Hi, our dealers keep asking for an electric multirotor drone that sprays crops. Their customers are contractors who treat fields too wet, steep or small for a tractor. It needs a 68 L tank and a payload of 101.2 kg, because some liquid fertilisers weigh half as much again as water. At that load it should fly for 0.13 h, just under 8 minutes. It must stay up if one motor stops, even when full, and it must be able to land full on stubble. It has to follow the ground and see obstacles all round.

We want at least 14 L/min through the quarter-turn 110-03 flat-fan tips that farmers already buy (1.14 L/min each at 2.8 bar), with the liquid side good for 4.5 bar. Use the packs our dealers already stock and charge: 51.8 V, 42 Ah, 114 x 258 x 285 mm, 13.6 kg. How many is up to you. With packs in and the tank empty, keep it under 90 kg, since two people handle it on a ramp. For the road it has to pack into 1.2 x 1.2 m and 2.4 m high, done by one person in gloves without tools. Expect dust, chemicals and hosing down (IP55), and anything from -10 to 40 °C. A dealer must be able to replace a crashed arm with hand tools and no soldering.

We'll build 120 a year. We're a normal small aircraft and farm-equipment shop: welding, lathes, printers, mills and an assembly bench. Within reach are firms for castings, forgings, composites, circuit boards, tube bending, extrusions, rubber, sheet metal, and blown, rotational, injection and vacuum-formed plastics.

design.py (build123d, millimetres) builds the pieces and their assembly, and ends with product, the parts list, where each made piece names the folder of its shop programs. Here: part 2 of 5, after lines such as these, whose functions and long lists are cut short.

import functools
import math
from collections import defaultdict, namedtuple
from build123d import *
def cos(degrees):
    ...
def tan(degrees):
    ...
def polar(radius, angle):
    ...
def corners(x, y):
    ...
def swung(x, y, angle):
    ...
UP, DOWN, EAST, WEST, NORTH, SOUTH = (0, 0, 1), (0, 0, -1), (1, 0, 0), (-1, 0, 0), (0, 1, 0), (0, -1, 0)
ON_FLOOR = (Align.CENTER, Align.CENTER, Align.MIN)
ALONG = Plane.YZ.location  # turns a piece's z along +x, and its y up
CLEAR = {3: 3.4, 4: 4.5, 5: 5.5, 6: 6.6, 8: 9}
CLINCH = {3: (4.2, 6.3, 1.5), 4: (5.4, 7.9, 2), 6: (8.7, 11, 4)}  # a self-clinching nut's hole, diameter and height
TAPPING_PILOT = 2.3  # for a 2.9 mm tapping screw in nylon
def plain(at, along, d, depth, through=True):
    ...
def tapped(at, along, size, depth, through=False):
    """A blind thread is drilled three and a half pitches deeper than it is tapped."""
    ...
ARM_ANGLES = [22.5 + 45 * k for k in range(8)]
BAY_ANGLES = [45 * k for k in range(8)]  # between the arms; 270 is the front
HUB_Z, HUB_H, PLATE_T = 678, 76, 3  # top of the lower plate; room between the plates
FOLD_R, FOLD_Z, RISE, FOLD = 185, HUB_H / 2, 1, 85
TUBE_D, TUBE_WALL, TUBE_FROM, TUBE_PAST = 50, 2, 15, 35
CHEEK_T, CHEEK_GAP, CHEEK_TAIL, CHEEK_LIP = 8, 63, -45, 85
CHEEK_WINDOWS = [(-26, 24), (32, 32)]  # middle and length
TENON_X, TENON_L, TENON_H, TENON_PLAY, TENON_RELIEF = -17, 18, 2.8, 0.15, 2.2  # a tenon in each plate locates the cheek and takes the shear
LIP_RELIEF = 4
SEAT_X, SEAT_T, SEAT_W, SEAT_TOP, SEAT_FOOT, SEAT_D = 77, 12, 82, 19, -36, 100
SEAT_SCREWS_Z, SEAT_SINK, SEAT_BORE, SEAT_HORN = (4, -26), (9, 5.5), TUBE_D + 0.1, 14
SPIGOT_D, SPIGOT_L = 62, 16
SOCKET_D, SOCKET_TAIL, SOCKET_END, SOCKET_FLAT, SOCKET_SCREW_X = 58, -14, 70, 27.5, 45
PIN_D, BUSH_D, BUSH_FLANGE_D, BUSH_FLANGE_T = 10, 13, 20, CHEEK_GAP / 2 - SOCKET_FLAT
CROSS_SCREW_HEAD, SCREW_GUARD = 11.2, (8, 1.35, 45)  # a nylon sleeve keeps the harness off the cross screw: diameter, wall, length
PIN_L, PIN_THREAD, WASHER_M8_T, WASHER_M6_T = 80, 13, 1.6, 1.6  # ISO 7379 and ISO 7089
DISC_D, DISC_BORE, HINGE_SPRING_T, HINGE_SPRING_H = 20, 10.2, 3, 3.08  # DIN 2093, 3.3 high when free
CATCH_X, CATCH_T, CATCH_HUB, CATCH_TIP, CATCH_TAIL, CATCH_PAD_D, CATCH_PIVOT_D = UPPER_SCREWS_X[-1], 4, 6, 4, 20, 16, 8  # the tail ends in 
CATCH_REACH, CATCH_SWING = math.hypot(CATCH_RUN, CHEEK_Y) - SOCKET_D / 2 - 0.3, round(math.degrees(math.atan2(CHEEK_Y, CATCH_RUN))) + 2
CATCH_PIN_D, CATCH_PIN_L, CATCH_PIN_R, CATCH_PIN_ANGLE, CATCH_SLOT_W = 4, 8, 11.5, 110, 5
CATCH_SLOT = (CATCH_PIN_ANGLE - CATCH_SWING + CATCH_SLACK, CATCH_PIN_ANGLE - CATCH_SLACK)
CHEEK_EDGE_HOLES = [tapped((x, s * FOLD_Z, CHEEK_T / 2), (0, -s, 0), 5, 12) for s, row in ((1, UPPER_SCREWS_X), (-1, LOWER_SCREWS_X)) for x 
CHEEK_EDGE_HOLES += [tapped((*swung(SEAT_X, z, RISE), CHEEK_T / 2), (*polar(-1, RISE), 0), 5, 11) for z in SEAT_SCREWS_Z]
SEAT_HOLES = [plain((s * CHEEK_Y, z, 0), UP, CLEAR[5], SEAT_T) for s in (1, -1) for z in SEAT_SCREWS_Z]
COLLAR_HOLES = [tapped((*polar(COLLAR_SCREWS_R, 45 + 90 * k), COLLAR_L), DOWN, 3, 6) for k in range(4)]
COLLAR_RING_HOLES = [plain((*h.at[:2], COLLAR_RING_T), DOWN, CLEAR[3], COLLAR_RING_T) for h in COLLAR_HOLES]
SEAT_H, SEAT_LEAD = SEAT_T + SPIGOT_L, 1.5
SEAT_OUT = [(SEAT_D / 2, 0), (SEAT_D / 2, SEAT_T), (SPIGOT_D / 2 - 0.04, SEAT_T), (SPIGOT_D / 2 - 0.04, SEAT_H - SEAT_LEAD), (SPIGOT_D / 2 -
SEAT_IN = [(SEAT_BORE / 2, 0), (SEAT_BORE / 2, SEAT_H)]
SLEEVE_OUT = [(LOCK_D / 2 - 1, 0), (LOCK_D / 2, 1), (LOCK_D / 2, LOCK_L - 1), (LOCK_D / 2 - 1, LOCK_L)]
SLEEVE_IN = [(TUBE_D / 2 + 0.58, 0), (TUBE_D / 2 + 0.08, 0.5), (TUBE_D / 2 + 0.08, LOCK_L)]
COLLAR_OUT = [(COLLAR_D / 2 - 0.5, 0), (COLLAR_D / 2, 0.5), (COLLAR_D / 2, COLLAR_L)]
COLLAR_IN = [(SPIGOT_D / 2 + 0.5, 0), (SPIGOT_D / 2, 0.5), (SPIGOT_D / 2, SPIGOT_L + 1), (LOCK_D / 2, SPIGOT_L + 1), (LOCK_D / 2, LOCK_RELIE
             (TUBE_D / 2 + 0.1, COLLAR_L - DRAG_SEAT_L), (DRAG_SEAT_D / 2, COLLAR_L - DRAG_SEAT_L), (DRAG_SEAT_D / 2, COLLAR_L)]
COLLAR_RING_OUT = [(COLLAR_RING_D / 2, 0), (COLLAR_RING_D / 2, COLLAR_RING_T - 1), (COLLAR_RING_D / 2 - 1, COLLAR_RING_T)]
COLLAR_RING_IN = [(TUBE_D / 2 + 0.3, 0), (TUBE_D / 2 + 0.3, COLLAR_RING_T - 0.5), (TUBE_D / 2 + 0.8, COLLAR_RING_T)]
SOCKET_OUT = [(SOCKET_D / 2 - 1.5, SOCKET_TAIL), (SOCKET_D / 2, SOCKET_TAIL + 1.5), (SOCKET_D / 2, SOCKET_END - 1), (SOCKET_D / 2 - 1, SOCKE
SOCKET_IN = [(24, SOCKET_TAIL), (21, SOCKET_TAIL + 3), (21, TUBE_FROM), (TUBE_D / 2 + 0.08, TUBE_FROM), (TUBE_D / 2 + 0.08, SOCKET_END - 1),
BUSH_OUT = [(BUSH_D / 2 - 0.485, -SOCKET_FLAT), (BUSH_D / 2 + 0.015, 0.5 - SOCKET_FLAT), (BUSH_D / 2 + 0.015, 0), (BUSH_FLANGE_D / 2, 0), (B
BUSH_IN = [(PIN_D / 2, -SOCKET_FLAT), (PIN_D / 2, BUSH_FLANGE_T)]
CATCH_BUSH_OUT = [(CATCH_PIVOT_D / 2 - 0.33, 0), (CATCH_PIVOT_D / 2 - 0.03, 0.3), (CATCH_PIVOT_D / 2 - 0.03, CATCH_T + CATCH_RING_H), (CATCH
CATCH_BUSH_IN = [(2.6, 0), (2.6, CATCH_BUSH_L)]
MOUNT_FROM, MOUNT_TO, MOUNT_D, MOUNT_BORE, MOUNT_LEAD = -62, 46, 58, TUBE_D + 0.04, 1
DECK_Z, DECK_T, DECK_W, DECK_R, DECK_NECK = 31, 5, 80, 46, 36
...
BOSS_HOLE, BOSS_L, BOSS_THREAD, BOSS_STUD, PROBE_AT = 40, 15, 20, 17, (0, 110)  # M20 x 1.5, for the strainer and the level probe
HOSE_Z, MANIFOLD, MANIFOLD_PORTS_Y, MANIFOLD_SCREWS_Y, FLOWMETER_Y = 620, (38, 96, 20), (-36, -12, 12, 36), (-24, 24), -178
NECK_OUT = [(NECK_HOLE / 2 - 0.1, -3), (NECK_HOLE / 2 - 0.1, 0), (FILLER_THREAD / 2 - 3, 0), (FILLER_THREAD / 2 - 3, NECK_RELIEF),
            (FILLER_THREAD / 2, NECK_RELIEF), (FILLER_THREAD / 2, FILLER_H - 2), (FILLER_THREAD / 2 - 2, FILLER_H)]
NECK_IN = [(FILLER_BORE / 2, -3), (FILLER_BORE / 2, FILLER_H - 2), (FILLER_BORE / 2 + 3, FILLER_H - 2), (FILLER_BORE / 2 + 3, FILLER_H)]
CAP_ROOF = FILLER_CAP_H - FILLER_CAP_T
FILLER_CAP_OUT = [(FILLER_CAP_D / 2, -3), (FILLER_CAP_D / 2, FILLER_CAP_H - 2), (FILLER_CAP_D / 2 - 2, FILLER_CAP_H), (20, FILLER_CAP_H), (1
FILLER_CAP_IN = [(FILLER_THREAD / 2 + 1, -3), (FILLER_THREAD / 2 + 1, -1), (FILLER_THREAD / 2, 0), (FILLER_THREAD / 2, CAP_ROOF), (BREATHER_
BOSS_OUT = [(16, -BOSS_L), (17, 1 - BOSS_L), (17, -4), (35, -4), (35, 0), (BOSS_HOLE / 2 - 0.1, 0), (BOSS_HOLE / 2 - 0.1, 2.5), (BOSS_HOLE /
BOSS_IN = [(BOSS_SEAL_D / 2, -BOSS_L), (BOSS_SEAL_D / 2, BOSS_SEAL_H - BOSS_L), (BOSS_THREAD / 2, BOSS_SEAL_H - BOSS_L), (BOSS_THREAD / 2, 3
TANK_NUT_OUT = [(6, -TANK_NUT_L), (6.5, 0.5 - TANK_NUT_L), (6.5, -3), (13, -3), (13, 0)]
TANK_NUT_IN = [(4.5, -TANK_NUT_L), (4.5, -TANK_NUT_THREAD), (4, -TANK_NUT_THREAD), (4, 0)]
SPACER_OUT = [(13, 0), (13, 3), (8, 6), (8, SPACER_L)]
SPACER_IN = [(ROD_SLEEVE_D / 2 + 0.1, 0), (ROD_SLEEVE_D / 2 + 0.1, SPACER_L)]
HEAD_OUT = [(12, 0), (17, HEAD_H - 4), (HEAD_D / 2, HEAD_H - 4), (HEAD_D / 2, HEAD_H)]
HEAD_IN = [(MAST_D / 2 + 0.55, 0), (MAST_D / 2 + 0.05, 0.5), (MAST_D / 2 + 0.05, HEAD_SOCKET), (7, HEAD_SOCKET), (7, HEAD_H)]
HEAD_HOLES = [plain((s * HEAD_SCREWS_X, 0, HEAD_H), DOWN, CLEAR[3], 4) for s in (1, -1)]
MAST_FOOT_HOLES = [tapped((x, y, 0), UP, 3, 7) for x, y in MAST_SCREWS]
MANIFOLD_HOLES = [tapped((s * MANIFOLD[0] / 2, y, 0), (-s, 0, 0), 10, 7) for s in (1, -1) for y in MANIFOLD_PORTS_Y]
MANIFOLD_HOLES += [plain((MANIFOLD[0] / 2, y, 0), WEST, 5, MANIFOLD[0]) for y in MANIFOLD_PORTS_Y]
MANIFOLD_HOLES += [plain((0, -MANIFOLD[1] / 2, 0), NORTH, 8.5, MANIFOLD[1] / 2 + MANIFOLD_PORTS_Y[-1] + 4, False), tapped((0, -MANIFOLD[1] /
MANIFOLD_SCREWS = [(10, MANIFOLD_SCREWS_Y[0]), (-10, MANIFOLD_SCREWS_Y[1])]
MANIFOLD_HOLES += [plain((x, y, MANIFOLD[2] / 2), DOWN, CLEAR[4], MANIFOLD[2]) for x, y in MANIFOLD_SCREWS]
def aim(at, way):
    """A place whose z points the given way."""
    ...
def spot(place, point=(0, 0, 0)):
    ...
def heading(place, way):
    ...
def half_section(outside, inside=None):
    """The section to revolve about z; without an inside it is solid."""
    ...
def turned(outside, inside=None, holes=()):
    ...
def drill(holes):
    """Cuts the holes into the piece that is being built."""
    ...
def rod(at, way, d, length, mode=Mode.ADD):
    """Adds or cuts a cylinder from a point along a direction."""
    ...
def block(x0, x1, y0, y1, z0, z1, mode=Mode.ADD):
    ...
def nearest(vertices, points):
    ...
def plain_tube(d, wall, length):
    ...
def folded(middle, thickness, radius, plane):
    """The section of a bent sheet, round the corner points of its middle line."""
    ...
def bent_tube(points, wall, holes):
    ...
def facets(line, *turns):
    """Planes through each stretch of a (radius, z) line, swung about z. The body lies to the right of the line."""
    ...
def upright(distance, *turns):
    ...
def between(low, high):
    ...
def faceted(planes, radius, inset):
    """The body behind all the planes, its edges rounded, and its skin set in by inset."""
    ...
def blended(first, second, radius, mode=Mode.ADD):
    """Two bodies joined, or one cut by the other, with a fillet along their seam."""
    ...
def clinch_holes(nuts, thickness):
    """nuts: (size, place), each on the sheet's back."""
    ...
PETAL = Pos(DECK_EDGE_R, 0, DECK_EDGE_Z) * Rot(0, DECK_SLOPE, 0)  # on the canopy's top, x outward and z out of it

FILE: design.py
@functools.cache
def canopy_form(inset, thinned=0):
    """The canopy as a solid: an eight-sided deck and a raised spine, scooped round the front and rear arms."""
    walls = facets([(DECK_EDGE_R - thinned, DECK_EDGE_Z), (HUB_R - thinned, RIM_Z)], *BAY_ANGLES)
    roof = facets([(0, DECK_EDGE_Z + DECK_EDGE_R * tan(DECK_SLOPE)), (DECK_EDGE_R, DECK_EDGE_Z)], *BAY_ANGLES)
    deck = faceted(walls + roof + between(-30, 110), CREASE_R, inset)
    spine = faceted(walls + between(60, CROWN_Z) + facets(SPINE_SIDE, 0, 180) + facets(SPINE_NOSE, 90, 270) + facets(SPINE_HORN, 50, 130, 230, 310), CREASE_R, inset)
    with BuildPart() as scoop:
        for z, half in SCOOP_ROWS:
            with BuildSketch(Plane.XY.offset(z)):
                with Locations((SCOOP_R + 100, 0)):
                    SlotCenterToCenter(200, 2 * (half + inset))
        loft(ruled=True)
    for angle in (67.5, 112.5, 247.5, 292.5):
        spine = blended(spine, Rot(0, 0, angle) * scoop.part, 5 - inset, Mode.SUBTRACT)
    with BuildPart() as form:
        add(spine)
        add(deck)
    return form.part


def canopy_cuts():
    """What the router takes out, seen from above: the arms' slots, the two side walls and the antennas' slits."""
    with BuildSketch() as cuts:
        with PolarLocations(SCOOP_R + 60, 8, ARM_ANGLES[0]):
            SlotCenterToCenter(120, SLOT_W)
        with PolarLocations(SLOT_MOUTH_R + 40, 8, ARM_ANGLES[0]):
            RectangleRounded(80, SLOT_MOUTH_W, SLOT_CORNER)
        with PolarLocations(SIDE_TRIM_X + 20, 2):
            Rectangle(40, 180)
        with Locations(*[Rot(0, 0, a) * Pos(WHIP_SLOT_R + 15, 0) for a in WHIP_BAYS]):
            SlotCenterToCenter(30, WHIP_SLOT_W)
    return cuts.sketch


def panel(bay):
    """On the outside of a bay's wall, level with the canopy's screws; x points outward."""
    return Rot(0, 0, bay) * Pos(WALL_R, 0, 0) * WALL_FACE * Pos(0, 0, PANEL_Z)


PANEL_SKIN = CANOPY_T - CANOPY_THINNED + 0.06
CANOPY_SCREWS = [panel(bay) * aim((PANEL_SKIN, s * PANEL_SCREWS_Y, 0), EAST) for bay in BAY_ANGLES if bay not in SIDE_BAYS for s in (1, -1)]
CANOPY_SCREWS += [Rot(0, 0, bay) * PETAL * Pos(TOP_SCREW_X - DECK_EDGE_R, 0, 0) for bay in SIDE_BAYS]
CANOPY_HOLES = [plain(spot(place, UP), heading(place, DOWN), d, CANOPY_T + 2) for place, d in
                [*((place, CLEAR[4]) for place in CANOPY_SCREWS), (panel(LAMP_BAY) * aim((PANEL_SKIN, 0, 0), EAST), 7), (NOSE * Pos(0, HOOD_LEAD_Y), 8),
                 *((NOSE * Pos(x, y), CLEAR[3]) for x, y in HOOD_SCREWS), *((Pos(x, y, CROWN_Z), MAST_WAY) for x, y in MASTS),
                 *((Pos(x + u, y + v, CROWN_Z), CLEAR[3]) for x, y in MASTS for u, v in MAST_SCREWS)]]


def make_canopy():
    with BuildPart() as canopy:
        add(canopy_form(0, CANOPY_THINNED))
        add(canopy_form(CANOPY_T), mode=Mode.SUBTRACT)
        split(bisect_by=Plane.XY.offset(RIM_Z))
        extrude(canopy_cuts(), CROWN_Z, mode=Mode.SUBTRACT)
        drill(CANOPY_HOLES)
    return canopy.part


def make_mast_plate():
    with BuildPart() as plate:
        with BuildSketch():
            with Locations((0, MASTS[0][1] - 4)):
                RectangleRounded(2 * MASTS[0][0] + 48, 44, 8)
            with Locations(*MASTS):
                Circle(MAST_WAY / 2, mode=Mode.SUBTRACT)
                with Locations(*MAST_SCREWS):
                    Circle(CLEAR[3] / 2, mode=Mode.SUBTRACT)
        extrude(amount=TRAY_T)
    return plate.part


def make_mast_foot():
    with BuildPart() as foot:
        with BuildSketch():
            Polygon(*MAST_SCREWS, align=None)
            offset(amount=6)
            Circle(MAST_WAY / 2, mode=Mode.SUBTRACT)
        extrude(amount=MAST_FOOT_T)
        rod((0, 0, MAST_SEAT), UP, MAST_D + 0.1, MAST_FOOT_T, Mode.SUBTRACT)
        drill(MAST_FOOT_HOLES)
    return foot.part


def make_mast():
    return plain_tube(MAST_D, DROP_WALL, MAST_L)


def make_mast_head():
    return turned(HEAD_OUT, HEAD_IN, HEAD_HOLES)


TOP_RADAR = (46, 36, 14)
TOP_RADAR_AT = (0, HOOD_FROM + HOOD_WALL + TOP_RADAR[1] / 2, HOOD_TOP - HOOD_WALL - TOP_RADAR[2] / 2)
TOP_RADAR_SCREWS = [(s * 19, HOOD_FROM, TOP_RADAR_AT[2]) for s in (1, -1)]


def make_radar_hood():
    with BuildPart() as hood:
        block(-HOOD_W / 2, HOOD_W / 2, HOOD_FROM, HOOD_TO, 100, HOOD_TOP)
        fillet(hood.edges().filter_by(Axis.Z), 2.5)
        chamfer(hood.faces().sort_by(Axis.Z)[-1].edges(), 1)
        block(HOOD_WALL - HOOD_W / 2, HOOD_W / 2 - HOOD_WALL, HOOD_FROM + HOOD_WALL, HOOD_TO - 32, 100, HOOD_TOP - HOOD_WALL, Mode.SUBTRACT)
        rod((0, HOOD_FROM, 132), SOUTH, 18, 2)
        with Locations((15, HOOD_FROM, 110), (-15, HOOD_FROM, 110)):
            Box(5, 8, 9, mode=Mode.SUBTRACT)  # drains
        split(bisect_by=Plane(NOSE).offset(HOOD_SEAT))
        drill([plain(at, NORTH, CLEAR[3], HOOD_WALL) for at in TOP_RADAR_SCREWS] + [plain(spot(NOSE, (x, y, 0)), heading(NOSE, UP), TAPPING_PILOT, 9, False) for x, y in HOOD_SCREWS])
    return hood.part


def avionics_screws(name):
    (x, y), (_, length, _) = AVIONICS[name]
    return [(x, y + s * (length / 2 - 8)) for s in (1, -1)]


def make_tray():
    with BuildPart() as tray:
        with BuildSketch():
            RectangleRounded(TRAY_W, TRAY_W, 8)
            with Locations(*[(0, y) for y in TRAY_SLOTS_Y.values()]):
                SlotOverall(110, 18, mode=Mode.SUBTRACT)
            for points, d in ((DAMPERS, CLEAR[4]), ([point for name in AVIONICS for point in avionics_screws(name)], CLEAR[3])):
                with Locations(*points):
                    Circle(d / 2, mode=Mode.SUBTRACT)
        extrude(amount=TRAY_T)
    return tray.part


# ================================================================ sealed bay
def tub_ring(inner, outer, z=0):
    """Sixteen sides, which face the arms and the bays between them."""
    with BuildSketch(Plane.XY.offset(z)) as ring:
        RegularPolygon(outer, 16, major_radius=False, rotation=11.25)
        if inner:
            RegularPolygon(inner, 16, major_radius=False, rotation=11.25, mode=Mode.SUBTRACT)
    return ring.sketch


def tub_face(angle, z):
    """On the tub's outside; x points outward."""
    return Rot(0, 0, angle) * Pos(TUB_R, 0, z)


def bus_screw(name, angle):
    """On top of a bus ring; x points to the ring's middle."""
    return Rot(0, 0, angle) * Pos(BUSES[name][1] - BUS_EDGE, 0, BUS_Z + BUS_T) * Rot(0, 0, 180)


def make_bay_tub():
    """Every screw hole in it is blind. Ribs carry the bus rings, and posts the power board."""
    (first, inner), (outer, last) = BUSES.values()
    fixings = [spot(bus_screw(name, angle), (0, 0, -BUS_T)) for name in BUSES for angle in BUS_FIXINGS]
    flanges = [tub_face(angle, ARM_SOCKET_Z + s * ARM_SOCKET_SCREWS) for angle in ARM_ANGLES for s in (1, -1)]
    with BuildPart() as tub:
        extrude(tub_ring(0, TUB_R), TUB_FLOOR)
        extrude(tub_ring(TUB_R - TUB_WALL, TUB_R), TUB_H)
        extrude(tub_ring(*TUB_RIM, TUB_H), -TUB_RIM_T)
        with BuildSketch():
            with PolarLocations((first + last) / 2, 16, 11.25):
                Rectangle(last - first, BARRIER_T)
            with Locations(*[(at.X, at.Y) for at in fixings]):
                Circle(TUB_POST_D / 2)
        extrude(amount=BUS_Z)
        add(plain_tube(inner + outer + BARRIER_T, BARRIER_T, BARRIER_Z))
        with Locations(*BOARD_SCREWS, (0, 0)):
            Cylinder(TUB_POST_D / 2, BOARD_Z, align=ON_FLOOR)
        with Locations(*MANIFOLD_SCREWS):  # over the screws' heads
            Cylinder(6.5, 2.5 + TUB_FLOOR, align=ON_FLOOR)
            Cylinder(4.5, 2.5, align=ON_FLOOR, mode=Mode.SUBTRACT)
        with Locations(*[flange * aim((-1, 0, 0), WEST) for flange in flanges]):
            Cylinder(4, 9.5, align=ON_FLOOR)
        for angle in ARM_ANGLES:
            with BuildSketch(Plane(tub_face(angle, ARM_SOCKET_Z) * ALONG)):
                RectangleRounded(*ARM_WINDOW, 3)
            extrude(amount=-2 * TUB_WALL, mode=Mode.SUBTRACT)
        drill([plain(spot(tub_face(bay, z)), heading(tub_face(bay, z), WEST), SEALS[seal][0], TUB_WALL) for bay, (seal, z) in ENTRIES.items()])
        drill([plain(spot(flange), heading(flange, WEST), TAPPING_PILOT, 7.5, False) for flange in flanges] + [plain(at, DOWN, TAPPING_PILOT, 7.2, False) for at in fixings]
              + [plain((x, y, z), way, TAPPING_PILOT, 9, False) for x, y in BOARD_SCREWS for z, way in ((0, UP), (BOARD_Z, DOWN))])
    return tub.part


def make_tub_gasket():
    with BuildPart() as gasket:
        extrude(tub_ring(TUB_RIM[0] + 1, TUB_RIM[1] - 1), SPONGE_T)
    return gasket.part


def lid_outline(by, z=0):
    """The lid's inside, grown by so much."""
    with BuildSketch(Plane.XY.offset(z)) as outline:
        RectangleRounded(LID_W + 2 * by, LID_W + 2 * by, LID_CORNER + by)
    return outline.sketch


def make_bay_lid():
    """Its flange is screwed down on the upper plate; the gasket lies in a rebate."""
    with BuildPart() as lid:
        extrude(lid_outline(LID_WALL), LID_H)
        fillet(lid.faces().sort_by(Axis.Z)[-1].edges(), 2 * LID_WALL)
        extrude(lid_outline(LID_FLANGE), LID_FLANGE_T)
        extrude(lid_outline(0), LID_H - LID_WALL, mode=Mode.SUBTRACT)
        fillet(lid.faces().filter_by(Plane.XY).sort_by(Axis.Z)[-2].edges(), LID_WALL)
        extrude(lid_outline(LID_LAND + 0.5), SPONGE_H, mode=Mode.SUBTRACT)
        with Locations(*[(x, 0, LID_H - LID_WALL) for x in (-32, 32)]):
            Box(LID_WALL, LID_W + LID_WALL, 5, align=(Align.CENTER, Align.CENTER, Align.MAX))  # ribs
        drill([plain((x, y, 0), UP, CLEAR[4], LID_FLANGE_T) for x, y in LID_SCREWS] + [plain((0, LID_W / 2, LID_SOCKET_Z), NORTH, LID_SOCKET_D + 0.3, LID_WALL)])
    return lid.part


def make_lid_gasket():
    with BuildPart() as gasket:
        extrude(lid_outline(LID_LAND), SPONGE_T)
        extrude(lid_outline(0), SPONGE_T, mode=Mode.SUBTRACT)
    return gasket.part


def bus_ring(name):
    inner, outer = BUSES[name]
    with BuildPart() as ring:
        with BuildSketch():
            Circle(outer)
            Circle(inner, mode=Mode.SUBTRACT)
            for angles, d in (([*BAY_ANGLES, *BATTERY_LUGS, BOARD_LUG], CLINCH[6][0]), (BUS_FIXINGS, CLEAR[3])):
                with Locations(*[polar(outer - BUS_EDGE, angle) for angle in angles]):
                    Circle(d / 2, mode=Mode.SUBTRACT)
        extrude(amount=BUS_T)
    return ring.part


def make_plus_bus():
    return bus_ring("Plus bus")


def make_minus_bus():
    return bus_ring("Minus bus")


def make_power_board():
    with BuildPart() as board:
        with BuildSketch():
            Circle(BOARD_R)
            Rectangle(BOARD_W, 3 * BOARD_R, mode=Mode.INTERSECT)
            with Locations(*BOARD_SCREWS):
                Circle(1.6, mode=Mode.SUBTRACT)
        extrude(amount=BOARD_T)
    return board.part


# ================================================================ arm fold
def make_cheek():
    """x along the arm from the pin, y up. Its lip hooks over the lock seat and takes the rotor's lift off the screws."""
    with BuildPart() as cheek:
        with BuildSketch():
            with Locations((CHEEK_TAIL, 0)):
                Rectangle(CHEEK_LIP - CHEEK_TAIL, HUB_H, align=(Align.MIN, Align.CENTER))
            with Locations(Rot(0, 0, RISE) * Pos(SEAT_X, SEAT_TOP)):
                Rectangle(20, 80, align=(Align.MIN, Align.MAX), mode=Mode.SUBTRACT)
                with Locations((0, -LIP_RELIEF)):
                    Circle(LIP_RELIEF, mode=Mode.SUBTRACT)
            with Locations((TENON_X, 0)):
                Rectangle(TENON_L, HUB_H + 2 * TENON_H)
                with Locations(*corners(TENON_L / 2 + TENON_RELIEF, FOLD_Z)):
                    Circle(TENON_RELIEF, mode=Mode.SUBTRACT)
            for x, length in CHEEK_WINDOWS:
                with Locations((x, 0)):
                    RectangleRounded(length, 40, 7, mode=Mode.SUBTRACT)
            Circle(PIN_D / 2, mode=Mode.SUBTRACT)
        extrude(amount=CHEEK_T)
        drill(CHEEK_EDGE_HOLES)
    return cheek.part


def make_lock_seat():
    """z along the arm, y up. The tube drops into its U, and the collar slides over the spigot."""
    with BuildPart() as seat:
        revolve(half_section(SEAT_OUT, SEAT_IN), Axis.Z)
        block(-SEAT_W / 2, SEAT_W / 2, SEAT_FOOT, SEAT_TOP, 0, SEAT_H, Mode.INTERSECT)
        block(-SEAT_BORE / 2, SEAT_BORE / 2, 0, SEAT_TOP, 0, SEAT_H, Mode.SUBTRACT)
        block(-SPIGOT_D / 2, SPIGOT_D / 2, SEAT_HORN, SPIGOT_D / 2, SEAT_T, SEAT_H, Mode.SUBTRACT)
        drill(SEAT_HOLES)
        with Locations(*[(*hole.at[:2], SEAT_T - SEAT_SINK[1]) for hole in SEAT_HOLES]):
            Cylinder(SEAT_SINK[0] / 2, SEAT_SINK[1], align=ON_FLOOR, mode=Mode.SUBTRACT)
    return seat.part


SOCKET_HOLES = [plain((0, SOCKET_D / 2, SOCKET_SCREW_X), SOUTH, CLEAR[5], 5), tapped((0, -SOCKET_D / 2, SOCKET_SCREW_X), NORTH, 5, 5, True)]


def make_root_socket():
    with BuildPart() as socket:
        revolve(half_section(SOCKET_OUT, SOCKET_IN), Axis.Z)
        for s in (1, -1):
            with Locations((s * (SOCKET_FLAT + 5), 0, SOCKET_TAIL)):
                Box(10, 30, TUBE_FROM - SOCKET_TAIL, align=ON_FLOOR, mode=Mode.SUBTRACT)
        rod((-SOCKET_D / 2, 0, 0), EAST, BUSH_D, SOCKET_D, Mode.SUBTRACT)
        with Locations(aim((0, SOCKET_D / 2, SOCKET_SCREW_X), SOUTH)):
            Cone(CROSS_SCREW_HEAD / 2, 2.5, 3.1, align=ON_FLOOR, mode=Mode.SUBTRACT)
        drill(SOCKET_HOLES)
    return socket.part


def make_hinge_bush():
    return turned(BUSH_OUT, BUSH_IN)


def make_fold_catch():
    """Origin: its pivot. The nose points to -x, the finger's tail to +x; the slot's ends are its stops."""
    ear = CATCH_PIN_R + CATCH_SLOT_W / 2 + CATCH_T
    with BuildPart() as catch:
        with BuildSketch() as outline:
            Circle(CATCH_HUB)
            for x in (CATCH_TIP - CATCH_REACH, CATCH_TAIL):
                SlotCenterPoint((x / 2, 0), (x, 0), 2 * CATCH_TIP)
            with Locations((CATCH_TAIL, 0)):
                Circle(CATCH_PAD_D / 2)
            Polygon((CATCH_TIP - CATCH_REACH, CATCH_TIP), (CATCH_TIP - CATCH_REACH, -CATCH_TIP), (0, -CATCH_HUB), (CATCH_TAIL, -CATCH_TIP), (CATCH_TAIL, CATCH_TIP),
                    (CATCH_PIN_R * 0.7, ear), (-CATCH_PIN_R * 0.7, ear), align=None)
            fillet(outline.vertices().group_by(Axis.Y)[-1], CATCH_TIP)
            with BuildLine(mode=Mode.PRIVATE) as path:
                CenterArc((0, 0), CATCH_PIN_R, CATCH_SLOT[0], CATCH_SLOT[1] - CATCH_SLOT[0])
            SlotArc(path.wire(), CATCH_SLOT_W, mode=Mode.SUBTRACT)
            Circle(CATCH_PIVOT_D / 2, mode=Mode.SUBTRACT)
        extrude(amount=CATCH_T, dir=UP)
    return catch.part


def make_catch_bush():
    return turned(CATCH_BUSH_OUT, CATCH_BUSH_IN)


def make_lock_sleeve():
    return turned(SLEEVE_OUT, SLEEVE_IN)


def make_lock_collar():
    return turned(COLLAR_OUT, COLLAR_IN, COLLAR_HOLES)


def make_collar_ring():
    return turned(COLLAR_RING_OUT, COLLAR_RING_IN, COLLAR_RING_HOLES)


# ================================================================ motor and propeller clamp
def mount_section(bore):
    """The extrusion: a sleeve for the tube, with a deck above and a lug below. Sketched in y and z."""
    with BuildSketch() as section:
        Circle(MOUNT_D / 2)
        with Locations((0, DECK_Z)):
            Rectangle(DECK_W, DECK_T, align=(Align.CENTER, Align.MAX))
            Rectangle(DECK_NECK, 12, align=(Align.CENTER, Align.MAX))
        with Locations((0, EAR_Z)):
            RectangleRounded(EAR_W, 20, 1, align=(Align.CENTER, Align.MIN))
        Circle(bore / 2, mode=Mode.SUBTRACT)
    return section.sketch


def deck_outline():
    with BuildSketch() as outline:
        Circle(DECK_R)
        Rectangle(200, DECK_NECK)
        fillet(nearest(outline.vertices(), corners(DECK_R, DECK_NECK / 2)), 6)
    return outline.sketch

def make_motor_mount():
    with BuildPart() as mount:
        extrude(Plane.YZ.offset(MOUNT_FROM) * mount_section(MOUNT_BORE), MOUNT_TO - MOUNT_FROM, dir=EAST)
        chamfer(mount.faces().sort_by(Axis.X)[0].inner_wires().edges(), MOUNT_LEAD)
        with BuildSketch(Plane.XY.offset(DECK_Z - DECK_T)):
            Rectangle(180, 120)
            add(deck_outline(), mode=Mode.SUBTRACT)
        extrude(amount=DECK_T, mode=Mode.SUBTRACT)
        block(MOUNT_FROM, MOUNT_TO, -SLIT / 2, SLIT / 2, EAR_Z, 0, Mode.SUBTRACT)
        drill(MOUNT_DECK_HOLES + MOUNT_JIG_HOLES)
    return mount.part


def make_motor_base():
    with BuildPart() as base:
        revolve(half_section(BASE_OUT, BASE_IN), Axis.Z)
        with BuildSketch(Plane.XY.offset(DECK_Z)):
            with PolarLocations(VENT_R + 13, VENTS):
                SlotOverall(26, VENT_W)
            with PolarLocations(AIRWAY_R, AIRWAYS):
                Circle(AIRWAY_D / 2)
            with Locations((-WIRE_WAY_R, 0)):
                RectangleRounded(38, WIRE_WAY_W, VENT_W / 2, align=(Align.MAX, Align.CENTER))
        extrude(amount=TOWER_TOP - DECK_Z, mode=Mode.SUBTRACT)
        drill(BASE_HOLES)
    return base.part


def make_bell():
    """Channels in its top, under the cap, are the fan that draws air through the motor."""
    with BuildPart() as bell:
        revolve(half_section(BELL_OUT, BELL_IN[::-1]), Axis.Z)
        for inner, roof in BELL_HOLLOWS:
            revolve(half_section([(BELL_SKIRT_R, TOWER_TOP), (BELL_SKIRT_R, roof)], [(inner, TOWER_TOP), (inner, roof)]), Axis.Z, mode=Mode.SUBTRACT)
        with BuildSketch(Plane.XY.offset(FAN_Z)):
            with PolarLocations(FAN_R + 15, FAN_WAYS):
                SlotCenterToCenter(30, FAN_W)
        extrude(amount=BELL_TOP - FAN_Z, mode=Mode.SUBTRACT)
        drill([plain((*polar(FAN_R, 360 / FAN_WAYS * k), FAN_Z), DOWN, AIRWAY_D, 3) for k in range(FAN_WAYS)] + BELL_HOLES)
    return bell.part


def make_bell_cap():
    return turned(BELL_CAP_OUT, BELL_CAP_IN, BELL_CAP_HOLES)


def make_motor_shaft():
    return turned(SHAFT_OUT)


def make_bearing_spacer():
    return plain_tube(INNER_SPACER_D, (INNER_SPACER_D - INNER_SPACER_BORE) / 2, INNER_SPACER_L)


def make_propeller_clamp():
    with BuildPart() as clamp:
        with BuildSketch() as foot:
            SlotCenterToCenter(2 * PIVOT_X, PROP_CLAMP_W)
            RectangleRounded(30, 46, 5)
            fillet(nearest(foot.vertices(), corners(15, PROP_CLAMP_W / 2)), 3)
        extrude(amount=PROP_LUG_T)
        with BuildSketch(Plane.XY.offset(PROP_LUG_T)):
            SlotCenterToCenter(2 * PIVOT_X, PROP_CLAMP_W)
            with Locations((0, 20), (0, -20)):
                RectangleRounded(40, 20, 5, mode=Mode.SUBTRACT)
        extrude(amount=PROP_CLAMP_T - PROP_LUG_T)
        rod((0, 0, 0), UP, PILOT_D, PROP_CLAMP_T, Mode.SUBTRACT)
        for s in (1, -1):
            rod((s * PIVOT_X, 0, PROP_CLAMP_T), DOWN, SPRING_SEAT_D, SPRING_SEAT_H, Mode.SUBTRACT)
            rod((s * PIVOT_X, 0, 0), UP, PIVOT_D, PROP_CLAMP_T, Mode.SUBTRACT)
            rod((s * PIVOT_X, 0, 0), UP, PIVOT_FLANGE_D + 0.5, PIVOT_FLANGE_T, Mode.SUBTRACT)
        drill(PROP_CLAMP_HOLES)
    return clamp.part


def make_propeller_bar():
    with BuildPart() as bar:
        with BuildSketch():
            SlotCenterToCenter(2 * PIVOT_X, PROP_CLAMP_W - 2)
            with Locations((0, 160), (0, -160)):
                Circle(150, mode=Mode.SUBTRACT)
        extrude(amount=PROP_BAR_T)
        chamfer(bar.edges().group_by(Axis.Z)[-1], PROP_BAR_BEVEL)
        for s in (1, -1):
            rod((s * PIVOT_X, 0, PROP_BAR_T), DOWN, 11, PIVOT_SINK, Mode.SUBTRACT)
            rod((s * PIVOT_X, 0, 0), UP, PIVOT_D, PIVOT_SOCKET, Mode.SUBTRACT)
        drill(PROP_BAR_HOLES)
    return bar.part


def make_pivot_bush():
    return turned(PIVOT_OUT, PIVOT_IN)


# ================================================================ motor controller and nozzle bar
def make_controller_case():
    with BuildPart() as case:
        with BuildSketch(Plane.XY.offset(ESC_Z)):
            with Locations(((ESC_FROM + ESC_TO) / 2, 0)):
                RectangleRounded(ESC_TO - ESC_FROM, ESC_W, 3)
        extrude(amount=ESC_TOP - ESC_Z)
        for x, z in ESC_STEPS:
            block(x, ESC_TO, -ESC_W, ESC_W, z, ESC_TOP, Mode.SUBTRACT)
        for k in range(FINS):
            with Locations((FIN_FIRST + k * FIN_PITCH, 0, FIN_ROOT)):
                Box(FIN_GAP, ESC_W, ESC_TOP, align=ON_FLOOR, mode=Mode.SUBTRACT)
        with Locations(*[(x, 0, ESC_STEPS[-1][1] - ESC_RIB_DEPTH) for x in ESC_RIBS_X]):
            Box(FIN_GAP, ESC_W, 2, align=ON_FLOOR, mode=Mode.SUBTRACT)
        with BuildSketch(Plane.XY.offset(ESC_Z)):
            with Locations(((ESC_FROM + ESC_TO) / 2, 0)):
                RectangleRounded(ESC_TO - ESC_FROM - 22, ESC_W - 2 * ESC_WALL, 5)
        extrude(amount=ESC_ROOF - ESC_Z, mode=Mode.SUBTRACT)
        block(ESC_TO - 12, ESC_TO, -ESC_OUTLET_W / 2, ESC_OUTLET_W / 2, ESC_Z, ESC_OUTLET_Z, Mode.SUBTRACT)
        drill(ESC_HOLES + ESC_SIDE_HOLES)
    return case.part


def make_controller_floor():
    """A length of channel that straddles the tube."""
    with BuildPart() as floor:
        block(ESC_FROM, ESC_TO, -ESC_W / 2, ESC_W / 2, ESC_Z - FLOOR_H, ESC_Z)
        block(ESC_FROM, ESC_TO, FLOOR_T - ESC_W / 2, ESC_W / 2 - FLOOR_T, ESC_Z - FLOOR_H, ESC_Z - FLOOR_T, Mode.SUBTRACT)
        with BuildSketch(Plane.XY.offset(ESC_Z)):
            with Locations((WIRE_HOLE_X, 0)):
                SlotOverall(WIRE_HOLE_L, WIRE_HOLE_W)
        extrude(amount=-FLOOR_T, mode=Mode.SUBTRACT)
        drill(ESC_FLOOR_HOLES)
    return floor.part


def make_controller_pad():
    top = ESC_Z + ESC_LIFT - FLOOR_T
    with BuildPart() as pad:
        with BuildSketch(Plane.XY.offset(top)):
            with Locations((ESC_PAD_X, 0)):
                RectangleRounded(*ESC_PAD, 4)
        extrude(amount=-FLOOR_H)
        rod((ESC_FROM, 0, -ESC_PAD_SQUEEZE), EAST, TUBE_D, ESC_TO - ESC_FROM, Mode.SUBTRACT)
        for inset, mode in ((0, Mode.ADD), (ESC_COLLAR_T, Mode.SUBTRACT)):
            with BuildSketch(Plane.XY.offset(ESC_COLLAR_Z)):
                with Locations((WIRE_HOLE_X, 0)):
                    SlotOverall(WIRE_HOLE_L - 2 * inset, WIRE_HOLE_W - 2 * inset)
            extrude(amount=top + FLOOR_T - ESC_COLLAR_Z, mode=mode)
    return pad.part


def make_controller_strap():
    """One half: a leg on the controller's side, a curve round the tube, and a lug below it."""
    r, bend = (TUBE_D + STRAP_T) / 2, STRAP_BEND + STRAP_T / 2
    curve_end, flat_end, (y, z) = (swung(x, y, STRAP_TURN) for x, y in ((-r, 0), (-r, -STRAP_FLAT), (-STRAP_REACH, -STRAP_FLAT)))
    with BuildPart() as strap:
        with BuildSketch(Plane.YZ):
            with BuildLine():
                Line((-r, STRAP_TOP), (-r, 0))
                TangentArc((-r, 0), curve_end, tangent=(0, -1))
                Line(curve_end, flat_end)
                TangentArc((y + bend, z), flat_end, tangent=(0, 1))
                Line((y + bend, z), (y + bend, STRAP_LUG_Z))
            trace(line_width=STRAP_T)
        extrude(amount=STRAP_L / 2, both=True)
        ends = strap.edges().filter_by(Axis.Y).group_by(Axis.Z)
        fillet(ends[0] + ends[-1], STRAP_CORNER)
        for x in STRAP_SCREWS_X:
            for z in (STRAP_HOLE_Z, STRAP_BOLT_Z):
                rod((x - STRAP_X, 0, z), SOUTH, CLEAR[3], ESC_W, Mode.SUBTRACT)
    return strap.part


def make_nozzle_foot():
    with BuildPart() as foot:
        with BuildSketch():
            RectangleRounded(FOOT_L, EAR_W, 5)
        extrude(amount=-FOOT_T)
        rod((0, 0, 0), DOWN, FOOT_BOSS_D, FOOT_H)
        rod((0, 0, -FOOT_SEAT), DOWN, DROP_D + 0.1, FOOT_H, Mode.SUBTRACT)
        drill(FOOT_HOLES)
    return foot.part


DROP_SLOT = (DROP_SLOT_Z - DROP_END, 34, 10)  # height above the tube's lower end, length, width
DROP_SLIT_L = 14  # lets the ear clamp shut the tube on the tee


def make_drop_tube():
    with BuildPart() as tube:
        add(plain_tube(DROP_D, DROP_WALL, DROP_L))
        with BuildSketch(Plane.YZ):
            with Locations((0, DROP_SLOT[0])):
                SlotOverall(*DROP_SLOT[1:], rotation=90)  # the hose goes in here
            SlotOverall(2 * DROP_SLIT_L, SLIT, rotation=90)
        extrude(amount=-DROP_D, mode=Mode.SUBTRACT)
    return tube.part


def make_spray_bar():
    return plain_tube(SPRAY_BAR_D, DROP_WALL, SPRAY_BAR_L)


# ================================================================ landing frame
SIDE_FRAME_HOLES = [plain((ROD_X, s * HOOP_Y, HOOP_Z + LEG_D / 2), DOWN, 8.5, LEG_D) for s in (1, -1)]
HANGER_HOLES = [plain(spot(Rot(0, 0, turn) * CRADLE, (0, 0, z)), heading(Rot(0, 0, turn) * CRADLE, WEST), CRADLE_SLEEVE_D + 0.2, LEG_D) for turn in (0, 180) for z in CRADLE_BOLTS_Z]


def make_side_frame():
    return bent_tube(SIDE_FRAME, LEG_WALL, SIDE_FRAME_HOLES)


def make_battery_hanger():
    return bent_tube(HANGER, HANGER_WALL, HANGER_HOLES)


def make_hoop_sleeve():
    return plain_tube(SPLICE_D, (SPLICE_D - SPLICE_BORE) / 2, SPLICE_L)


def make_cross_tube():
    with BuildPart() as tube:
        with BuildSketch(Plane.YZ):
            Circle(CROSS_D / 2)
            Circle(CROSS_D / 2 - CROSS_WALL, mode=Mode.SUBTRACT)
        extrude(amount=SKID_X - CROSS_SHORT, both=True)
        with Locations((SKID_X, 0), (-SKID_X, 0)):
            Cylinder(LEG_D / 2, 2 * CROSS_D, mode=Mode.SUBTRACT)
    return tube.part


def make_rail():
    """x along the aircraft, y up from the tubes' axes."""
    with BuildPart() as rail:
        with BuildSketch():
            with Locations((0, CLAMP_GAP / 2)):
                Rectangle(2 * RAIL_END, RAIL_H - CLAMP_GAP / 2, align=(Align.CENTER, Align.MIN))
            with Locations(*[(y, 0) for y in RAIL_SEATS_Y]):
                Circle(LEG_D / 2, mode=Mode.SUBTRACT)
            with Locations(*[(y, RAIL_H / 2) for y in (-146, 0, 146)]):
                SlotOverall(60, 13, mode=Mode.SUBTRACT)
        extrude(amount=RAIL_T)
        drill(RAIL_HOLES)
    return rail.part


def make_clamp_cap():
    with BuildPart() as cap:
        with BuildSketch() as outline:
            Circle(CLAMP_H)
            RectangleRounded(CLAMP_L, 2 * CLAMP_EAR + CLAMP_GAP, 1.5)
            fillet(nearest(outline.vertices(), corners(LEG_D / 2, CLAMP_EAR)), 3)
            Circle(LEG_D / 2, mode=Mode.SUBTRACT)
            split(bisect_by=Plane.XZ.offset(CLAMP_GAP / 2))
        extrude(amount=RAIL_T, dir=UP)
        drill(CLAMP_CAP_HOLES)
    return cap.part


def make_sensor_arm():
    with BuildPart() as arm:
        with BuildSketch() as outline:
            flank = [(CLAMP_L / 2, CLAMP_GAP / 2), (CLAMP_L / 2, CLAMP_GAP / 2 + SENSOR_EAR), (16, CLAMP_GAP / 2 + SENSOR_EAR), (SENSOR_ARM_W / 2, 30), (SENSOR_ARM_W / 2, SENSOR_ARM_L)]
            Polygon(*flank, *[(-x, y) for x, y in flank[::-1]], align=None)
            fillet(nearest(outline.vertices(), [(s * x, y) for s in (1, -1) for x, y in flank[2:4]]), 5)
            Circle(LEG_D / 2, mode=Mode.SUBTRACT)
        extrude(amount=RAIL_T, dir=UP)
        drill(SENSOR_ARM_HOLES + SENSOR_ARM_STAY_HOLES)
    return arm.part


def make_sensor_stay():
    """Origin: on the cross tube's axis, x down. A saddle draws its back against the tube; its foot stands on the sensor arm."""
    face, top, sole = CROSS_D / 2, -SADDLE_SCREWS_Z - 5, -STAY_LOW
    with BuildPart() as stay:
        with BuildSketch() as outline:
            Polygon((top, face), (sole - STAY_FOOT, face), (sole - STAY_FOOT, -SENSOR_ARM_W / 2), (sole, -SENSOR_ARM_W / 2), (sole, face + STAY_BACK), (top, face + STAY_BACK), align=None)
            fillet(nearest(outline.vertices(), [(sole - STAY_FOOT, face), (sole, face + STAY_BACK), (top, face + STAY_BACK)]), 2)
        extrude(amount=SADDLE_T, dir=UP)
        drill(STAY_HOLES)
    return stay.part


SENSOR_DROP = [(DROP_PLATE_T / 2, 8), (DROP_PLATE_T / 2, DROP_PLATE_T / 2 - DROP_PLATE_H), (DROP_PLATE_FOOT, DROP_PLATE_T / 2 - DROP_PLATE_H)]
SENSOR_SCREW_Y = (SENSOR_SCREWS_Y[1] - SENSOR_SCREWS_Y[0]) / 2
SENSOR_DROP_NUTS = [(4, aim((DROP_PLATE_T, s * SENSOR_SCREW_Y, 0), EAST)) for s in (1, -1)]


def make_sensor_drop():
    with BuildPart() as drop:
        extrude(folded(SENSOR_DROP, DROP_PLATE_T, DROP_PLATE_BEND, Plane.XZ), DROP_PLATE_W / 2, both=True)
        for s in (1, -1):
            rod((DROP_PLATE_SCREW, s * SENSOR_SCREW_Y, -DROP_PLATE_H), UP, CLEAR[4], DROP_PLATE_T, Mode.SUBTRACT)
        drill(clinch_holes(SENSOR_DROP_NUTS, DROP_PLATE_T))
    return drop.part


def cross_brace(width, height):
    """Four three-cornered windows that leave an X in a panel."""
    with BuildSketch() as windows:
        Rectangle(width, height)
        for s in (1, -1):
            Rectangle(2 * width, 11, rotation=s * math.degrees(math.atan2(height, width)), mode=Mode.SUBTRACT)
        fillet(windows.vertices(), 3)
    return windows.sketch


CRADLE_WALL = [(x, s * (CRADLE_L - CRADLE_T) / 2) for x, s in ((CRADLE_T, -1), (CRADLE_W - CRADLE_T / 2, -1), (CRADLE_W - CRADLE_T / 2, 1), (CRADLE_T, 1))]
CRADLE_FLOOR = [(CRADLE_T / 2, CRADLE_H), (CRADLE_T / 2, CRADLE_T / 2), (CRADLE_W + CRADLE_LIP, CRADLE_T / 2)]


def make_cradle_wall():
    middle = (CRADLE_H + CRADLE_T) / 2
    with BuildPart() as wall:
        extrude(folded(CRADLE_WALL, CRADLE_T, CRADLE_BEND, Plane.XY.offset(CRADLE_T)), CRADLE_H - CRADLE_T, dir=UP)
        extrude(Plane.XZ * Pos(CRADLE_W / 2, middle) * cross_brace(98, 108), CRADLE_L, both=True, mode=Mode.SUBTRACT)
        for y in (-62, 62):
            extrude(Plane.YZ.offset(CRADLE_W) * Pos(y, middle - CRADLE_GATE / 2) * cross_brace(112, 108 - CRADLE_GATE), 2 * CRADLE_T, both=True, mode=Mode.SUBTRACT)
        block(CRADLE_W - 8, CRADLE_W, -CRADLE_L, CRADLE_L, CRADLE_H - CRADLE_GATE, CRADLE_H, Mode.SUBTRACT)
        with Locations(Pos(CRADLE_T, 0, CRADLE_T) * Rot(0, 45, 0)):
            Box(5, 2 * CRADLE_L, 5, mode=Mode.SUBTRACT)  # clears the floor's bend
    return wall.part


def make_battery_pad():
    with BuildPart() as pad:
        with BuildSketch():
            with Locations((BATTERY_X, 0)):
                RectangleRounded(BATTERY[0] - 2, BATTERY[1] - 2, 8)
            with Locations(*CRADLE_DRAINS):
                RectangleRounded(*CRADLE_DRAIN, mode=Mode.SUBTRACT)
        extrude(amount=PAD_T)
    return pad.part


def make_battery_buffer():
    with BuildPart() as buffer:
        with BuildSketch():
            RectangleRounded(*BUFFER[:2], BUFFER_CORNER)
        extrude(amount=BUFFER[2])
    return buffer.part


def make_cradle_floor():
    with BuildPart() as floor:
        extrude(folded(CRADLE_FLOOR, CRADLE_T, CRADLE_BEND, Plane.XZ), CRADLE_L / 2 + 3, both=True)
        with BuildSketch():
            with Locations(*CRADLE_DRAINS):
                RectangleRounded(*CRADLE_DRAIN)
            with Locations((CRADLE_W + CRADLE_LIP, 0)):
                RectangleRounded(2 * CRADLE_LIP, WEBBING_W + 6, 2)  # keeps the strap in place
        extrude(amount=CRADLE_T, mode=Mode.SUBTRACT)
        with BuildSketch(Plane.YZ):
            with Locations((0, CRADLE_H / 2)):
                RectangleRounded(120, 96, 12)
            with Locations(*[(s * HANGER_Y, z) for s in (1, -1) for z in CRADLE_BOLTS_Z]):
                Circle(CLEAR[6] / 2)
        extrude(amount=CRADLE_T, mode=Mode.SUBTRACT)
    return floor.part


PUMP_PLATE_HOLES = [tapped((x, y, PUMP_PLATE[2]), DOWN, 4, PUMP_PLATE[2], True) for x, y in corners(SADDLES_X, SADDLE_SCREWS_Z)]


def make_pump_plate():
    with BuildPart() as plate:
        with BuildSketch():
            RectangleRounded(*PUMP_PLATE[:2], 3)
            with Locations(*PUMP_SCREWS, *corners(80, SADDLE_SCREWS_Z)):
                Circle(CLEAR[4] / 2, mode=Mode.SUBTRACT)
            with Locations(*corners(80, 36), *corners(SADDLES_X, 36)):
                SlotOverall(9, 4, mode=Mode.SUBTRACT)  # for cable ties
        extrude(amount=PUMP_PLATE[2])
        drill(PUMP_PLATE_HOLES)
    return plate.part


def make_pump_saddle():
    """Its screws draw the cross tube against the pump plate."""
    with BuildPart() as saddle:
        with BuildSketch() as outline:
            Circle(CROSS_D / 2 + 2)
            with Locations((0, SADDLE_FACE)):
                Rectangle(2 * SADDLE_SCREWS_Z + 10, SADDLE_EAR, align=(Align.CENTER, Align.MAX))
            fillet(nearest(outline.vertices(), [(s * CROSS_D / 2, SADDLE_FACE - SADDLE_EAR) for s in (1, -1)]), 3)
            Circle(CROSS_D / 2, mode=Mode.SUBTRACT)
            Rectangle(CROSS_D, CROSS_D, align=(Align.CENTER, Align.MIN), mode=Mode.SUBTRACT)
        extrude(amount=SADDLE_T)
        drill(SADDLE_HOLES)
    return saddle.part


# ================================================================ tank
@functools.cache
def tank_form(inset):
    """The tank as a solid: a wide body over a funnel, and a nose that carries the filler."""
    blend = TANK_BLEND + inset
    body = faceted(between(TANK_FLANK[-1][1], 0) + facets(TANK_FLANK, 0, 180) + upright(TANK_END, 90, 270) + upright(TANK_FACET, *(turn + s * FACET_TURN for turn in (90, 270) for s in (-1, 1)))
                   + facets([(TANK_END - 20, 0), (TANK_END, -22)], 90, 270), TANK_EDGE, inset)
    sump = faceted(between(TANK_DEPTH, -100) + facets(TANK_SUMP_SIDE, 0, 180) + facets(TANK_SUMP_END, 90, 270), TANK_EDGE, inset)
    nose = faceted(between(-190, TANK_NOSE[0][1]) + facets(TANK_NOSE, 270) + upright(TANK_NOSE_W, 0, 180) + upright(-205, 90) + upright(398, 225, 315), TANK_EDGE, inset)
    with BuildPart() as neck:
        rod((0, FILLER.position.Y, -40), UP, NECK_D - 2 * inset, 120)
        split(bisect_by=Plane(FILLER).offset(-inset), keep=Keep.BOTTOM)
        fillet(neck.edges().sort_by(Axis.Z)[-1], max(5 - inset, TANK_POOL))
    with BuildPart() as rib:
        with BuildSketch(Plane.YZ):
            Polygon(*[(-y, TANK_RIB_TOP) for y, z in TANK_RIB_FLOOR[::-1]], *[(-y, z) for y, z in TANK_RIB_FLOOR], align=None)
            offset(amount=-inset, kind=Kind.INTERSECTION)
        extrude(amount=TANK_RIB_W / 2 - inset, both=True)
        fillet(rib.edges(), 9 - inset)
    with BuildPart() as notch:
        with Locations((0, 0, ROD_SEAT_Z - 40)):
            Box(32 + 2 * inset, 92 + 2 * inset, 80 + 2 * inset)
        fillet(notch.edges(), 2.5 + inset)
    body = blended(blended(body, sump, 2 + inset), blended(nose, neck.part, 3 + inset), blend)
    for s in (1, -1):
        body = blended(body, Pos(s * TANK_RIBS_X, 0, 0) * rib.part, 1.5 + inset)
    for x, y in corners(ROD_X, HOOP_Y + 30):
        body = blended(body, Pos(x, y) * notch.part, max(6 - inset, TANK_POOL), Mode.SUBTRACT)
    with BuildPart() as form:
        add(body)
        with Locations(*[(x, y, ROD_SEAT_Z) for x, y in RODS]):  # tunnels for the tie rods, moulded round tapered cores
            Cone(ROD_HOLE / 2 + inset, ROD_HOLE / 2 + inset - ROD_SEAT_Z * tan(ROD_TAPER), -ROD_SEAT_Z, align=ON_FLOOR, mode=Mode.SUBTRACT)
        fillet([edge for edge in form.edges().filter_by(GeomType.CIRCLE) if edge.radius < ROD_HOLE + inset and edge.is_closed], max(4.5 - inset, TANK_POOL))
    return form.part


TANK_HOLES = [plain((*PROBE_AT, 0), DOWN, BOSS_HOLE, TANK_WALL + 1), plain((0, 0, TANK_DEPTH), UP, BOSS_HOLE, TANK_WALL + 1)]
TANK_HOLES += [plain(spot(plug), heading(plug, DOWN), TAPPING_PILOT, TANK_WALL + 1) for plug in VENT_PLUGS]


def make_tank():
    with BuildPart() as tank:
        add(tank_form(0))
        add(tank_form(TANK_WALL), mode=Mode.SUBTRACT)
        rod(spot(FILLER, UP), heading(FILLER, DOWN), NECK_HOLE, TANK_WALL + 2, Mode.SUBTRACT)
        drill(TANK_HOLES)
    return tank.part


def make_filler_neck():
    return turned(NECK_OUT, NECK_IN)


def make_filler_cap():
    with BuildPart() as cap:
        revolve(half_section(FILLER_CAP_OUT, FILLER_CAP_IN), Axis.Z)
        with PolarLocations(FILLER_CAP_D / 2 + 8, GRIPS):
            Cylinder(12, 100, mode=Mode.SUBTRACT)
    return cap.part


def make_filler_gasket():
    return plain_tube(FILLER_THREAD - 0.2, 9, GASKET_T)


def make_tank_boss():
    return turned(BOSS_OUT, BOSS_IN)


TANK_NUT_FLATS = (11, 12)  # across, long

def make_tank_nut():
    with BuildPart() as nut:
        revolve(half_section(TANK_NUT_OUT, TANK_NUT_IN), Axis.Z)
        with Locations(*[(s * (TANK_NUT_FLATS[0] / 2 + 2), 0, TANK_NUT_OUT[0][1]) for s in (1, -1)]):
            Box(4, 20, TANK_NUT_FLATS[1], align=ON_FLOOR, mode=Mode.SUBTRACT)
    return nut.part


def make_tank_sleeve():
    return plain_tube(ROD_SLEEVE_D, ROD_SLEEVE_WALL, ROD_SLEEVE_TOP - ROD_SEAT_Z)


def make_tank_spacer():
    return turned(SPACER_OUT, SPACER_IN)


def make_manifold():
    with BuildPart() as manifold:
        with BuildSketch():
            RectangleRounded(*MANIFOLD[:2], 3)
        extrude(amount=MANIFOLD[2] / 2, both=True)
        for hole in MANIFOLD_HOLES:
            drill([hole])
    return manifold.part


# ================================================================ standard parts
SCREW_HEADS = {"ISO4762": {3: (5.5, 3, 2.5), 4: (7, 4, 3), 5: (8.5, 5, 4), 6: (10, 6, 5)},
               "ISO7380": {3: (5.7, 1.65, 2), 4: (7.6, 2.2, 2.5), 5: (9.5, 2.75, 3), 6: (10.5, 3.3, 4)}}  # head's diameter and height, key


def make_screw(standard, d, length):
    head, high, key = SCREW_HEADS[standard][d]
    crown = [(head / 2, 0.9 * high), (0.45 * head, high)] if standard == "ISO4762" else [(head / 2, 0.15 * high), (0.41 * head, 0.62 * high), (0.62 * key, high)]
    with BuildPart() as screw:
        revolve(half_section([(0.38 * d, -length), (d / 2, 0.12 * d - length), (d / 2, 0), (head / 2, 0), *crown]), Axis.Z)
        with BuildSketch(Plane.XY.offset(high)):
            RegularPolygon(key / 2, 6, major_radius=False)
        extrude(amount=-0.55 * high, mode=Mode.SUBTRACT)
    return screw.part


def make_cross_screw():
    return turned([(1.9, -60), (2.5, -59.4), (2.5, -3.1), (CROSS_SCREW_HEAD / 2, 0)])


def make_tapping_screw():
    return turned([(0.5, -9.5), (1.45, -8), (1.45, 0), (2.8, 0), (2.8, 1.2), (1.8, 2.2)])


def hexagon(across, low, high):
    with BuildSketch(Plane.XY.offset(low)) as section:
        RegularPolygon(across / 2, 6, major_radius=False)
    extrude(section.sketch, high - low)


def make_lock_nut(d, across, flats, high):
    with BuildPart() as nut:
        hexagon(across, 0, flats)
        Cylinder(0.47 * across, high, align=ON_FLOOR)
        Cylinder(d / 2, high, align=ON_FLOOR, mode=Mode.SUBTRACT)
    return nut.part


def make_clip():
    """A circlip, with two eyes for the pliers."""
    with BuildPart() as clip:
        with BuildSketch():
            with Locations((-0.5, 0)):
                Circle(CLIP_GROOVE_D / 2 + 1.7)
            with Locations((CLIP_GROOVE_D / 2 + 1.6, 2.6), (CLIP_GROOVE_D / 2 + 1.6, -2.6)):
                Circle(2)
                Circle(0.85, mode=Mode.SUBTRACT)
            Circle(CLIP_GROOVE_D / 2, mode=Mode.SUBTRACT)
            Rectangle(CLIP_GROOVE_D, 1.6, align=(Align.MIN, Align.CENTER), mode=Mode.SUBTRACT)
        extrude(amount=CLIP_T)
    return clip.part


def make_disc_spring(thickness, height):
    """As fitted: its rim stands on z = 0."""
    return turned([(DISC_D / 2, 0), (DISC_D / 2, thickness)], [(DISC_BORE / 2, height - thickness), (DISC_BORE / 2, height)])


def make_wave_spring():
    """As fitted."""
    heights = [(WAVE_H - WAVE_T) * (1 - cos(30 * k)) / 2 for k in range(12 * WAVES)]
    rims = [Edge.make_spline([Vector(*polar(d / 2, 30 * k / WAVES), z) for k, z in enumerate(heights)], periodic=True) for d in (WAVE_BORE, WAVE_D)]
    with BuildPart() as spring:
        extrude(Face.make_surface_from_curves(*rims), WAVE_T, UP)
    return spring.part


def make_dowel(d, length):
    return turned([(0.4 * d, 0), (d / 2, 0.1 * d), (d / 2, length - 0.1 * d), (0.4 * d, length)])


def make_saddle_washer():
    """Origin: on the axis of the tube, which runs along x."""
    with BuildPart() as washer:
        rod((0, 0, LEG_D / 2 + SADDLE_WASHER_T), DOWN, SADDLE_WASHER_D, LEG_D / 4)
        rod((-LEG_D, 0, 0), EAST, LEG_D, 2 * LEG_D, Mode.SUBTRACT)
        rod((0, 0, 0), UP, 8.4, LEG_D, Mode.SUBTRACT)
    return washer.part


def make_terminal_screw():
    """With its captive conical washer, which is drawn flat."""
    d, thickness = TERMINAL_WASHER
    with BuildPart() as screw:
        add(Pos(0, 0, thickness) * make_screw("ISO4762", 6, TERMINAL_L))
        Cylinder(d / 2, thickness, align=ON_FLOOR)
    return screw.part


def make_pillar(d, across, length):
    with BuildPart() as pillar:
        hexagon(across, 0, length)
        Cylinder(d / 2, length, align=ON_FLOOR, mode=Mode.SUBTRACT)
    return pillar.part


def make_tie_rod():
    return turned([(4, -ROD_L), (4, 0)])


def make_bearing_outer_ring():
    r = BEARING_D / 2
    with BuildPart() as ring:
        revolve(half_section([(r - 0.3, 0), (r, 0.3), (r, BEARING_W - 0.3), (r - 0.3, BEARING_W)], [(10.5, 0), (10.5, BEARING_W)]), Axis.Z)
        with Locations((0, 0, BEARING_W / 2)):
            Torus((BEARING_D + SHAFT_D) / 4, BALL_D / 2)
    return ring.part


def make_bearing_inner_ring():
    with BuildPart() as ring:
        revolve(half_section([(10.2, 0), (10.2, BEARING_W)], [(SHAFT_D / 2, 0), (SHAFT_D / 2, BEARING_W)]), Axis.Z)
        with Locations((0, 0, BEARING_W / 2)):
            Torus((BEARING_D + SHAFT_D) / 4, BALL_D / 2 + 0.05, mode=Mode.SUBTRACT)
    return ring.part


def make_hinge_bolt():
    end = -PIN_L - PIN_THREAD
    with BuildPart() as bolt:
        revolve(half_section([(3, end), (4, end + 1), (4, -PIN_L), (PIN_D / 2 - 0.015, -PIN_L), (PIN_D / 2 - 0.015, 0), (8, 0), (8, 6.3), (7.3, 7)]), Axis.Z)
        with BuildSketch(Plane.XY.offset(7)):
            RegularPolygon(2.5, 6, major_radius=False)
        extrude(amount=-4.5, mode=Mode.SUBTRACT)
    return bolt.part


def make_o_ring(bore, cord):
    with BuildPart() as ring:
        Torus((bore + cord) / 2, cord / 2)
    return ring.part


def make_clinch_nut(d):
    shank, body, high = CLINCH[d]
    return turned([(shank / 2, -0.9), (shank / 2, 0), (body / 2, 0), (body / 2, high)], [(d / 2, -0.9), (d / 2, high)])


def make_lug(name):
    barrel, bore, high = LUGS[name]
    with BuildPart() as lug:
        with BuildSketch():
            Circle(LUG_W / 2)
            Rectangle(LUG_X, barrel - 0.5, align=(Align.MIN, Align.CENTER))
            Circle(3.2, mode=Mode.SUBTRACT)
        extrude(amount=LUG_T)
        rod((LUG_X, 0, 0), UP, barrel, high)
        rod((LUG_X, 0, high), DOWN, bore, high - 2 * LUG_T, Mode.SUBTRACT)
    return lug.part


def seal_ways(name):
    _, radius, leads = SEALS[name]
    return [(*polar(radius, 45 + 360 * k / len(leads)), d) for k, d in enumerate(leads)]


def make_seal(name):
    """Origin: on the tub's inside. It is closed round its leads, and snaps into its hole."""
    r = SEALS[name][0] / 2
    return turned([(r - 0.5, -TUB_WALL - 2), (r + 0.8, -TUB_WALL), (r, -TUB_WALL), (r, 0), (r + 2.5, 0), (r + 2.5, 3)],
                  holes=[plain((x, y, 3), DOWN, d, TUB_WALL + 5) for x, y, d in seal_ways(name)])


def make_breather():
    """Origin: under the cap's roof. It lets air in as the tank empties, and shuts against slosh."""
    r, top = BREATHER_D / 2, FILLER_CAP_IN[-1][1] - CAP_ROOF
    return turned([(3.2, -10), (r + 0.6, -1), (r + 0.6, 0), (r, 0), (r, top), (r + 2, top), (r + 2, top + 1)], [(2.6, -10), (2.8, top + 1)])


def make_tube_plug():
    """Its three thin ribs bend back in the tube's bore."""
    bore = LEG_D / 2 - HANGER_WALL
    ribs = [point for z in (4, 7, 10) for point in ((bore - 1.2, z), (bore + 0.2, z), (bore - 1.2, z + 1))]
    return turned([(LEG_D / 2 - 1, -1.5), (LEG_D / 2, -0.8), (LEG_D / 2, 0), (bore - 1.2, 0), *ribs, (bore - 1.2, 12)], [(0, -1.5), (0, 0), (bore - 2.4, 0), (bore - 2.4, 12)])


def make_cable_bush():
    """It grips in the mast plate, and lines the holes in the canopy and the mast's foot."""
    r, top = MAST_WAY / 2, TRAY_T + CANOPY_T + MAST_SEAT
    return turned([(r + 2, -2), (r + 2, 0), (r + 0.2, 0), (r + 0.2, TRAY_T - 0.3), (r - 0.1, TRAY_T), (r - 0.1, top)], [(3, -2), (3, top)])


def make_grommet():
    return turned([(GROMMET_HOLE / 2 - 0.5, -PLATE_T - 2), (GROMMET_HOLE / 2 + 0.8, -PLATE_T), (GROMMET_HOLE / 2, -PLATE_T), (GROMMET_HOLE / 2, 0), (15, 0), (15, 2)], [(10, -PLATE_T - 2), (10, 2)])


def make_damper():
    return turned([(2, -10), (2, 0), (6, 0), (6, 2), (5, 4), (5, DAMPER_H - 4), (6, DAMPER_H - 2), (6, DAMPER_H)], [(0, -10), (0, DAMPER_H - 5), (2, DAMPER_H - 5), (2, DAMPER_H)])
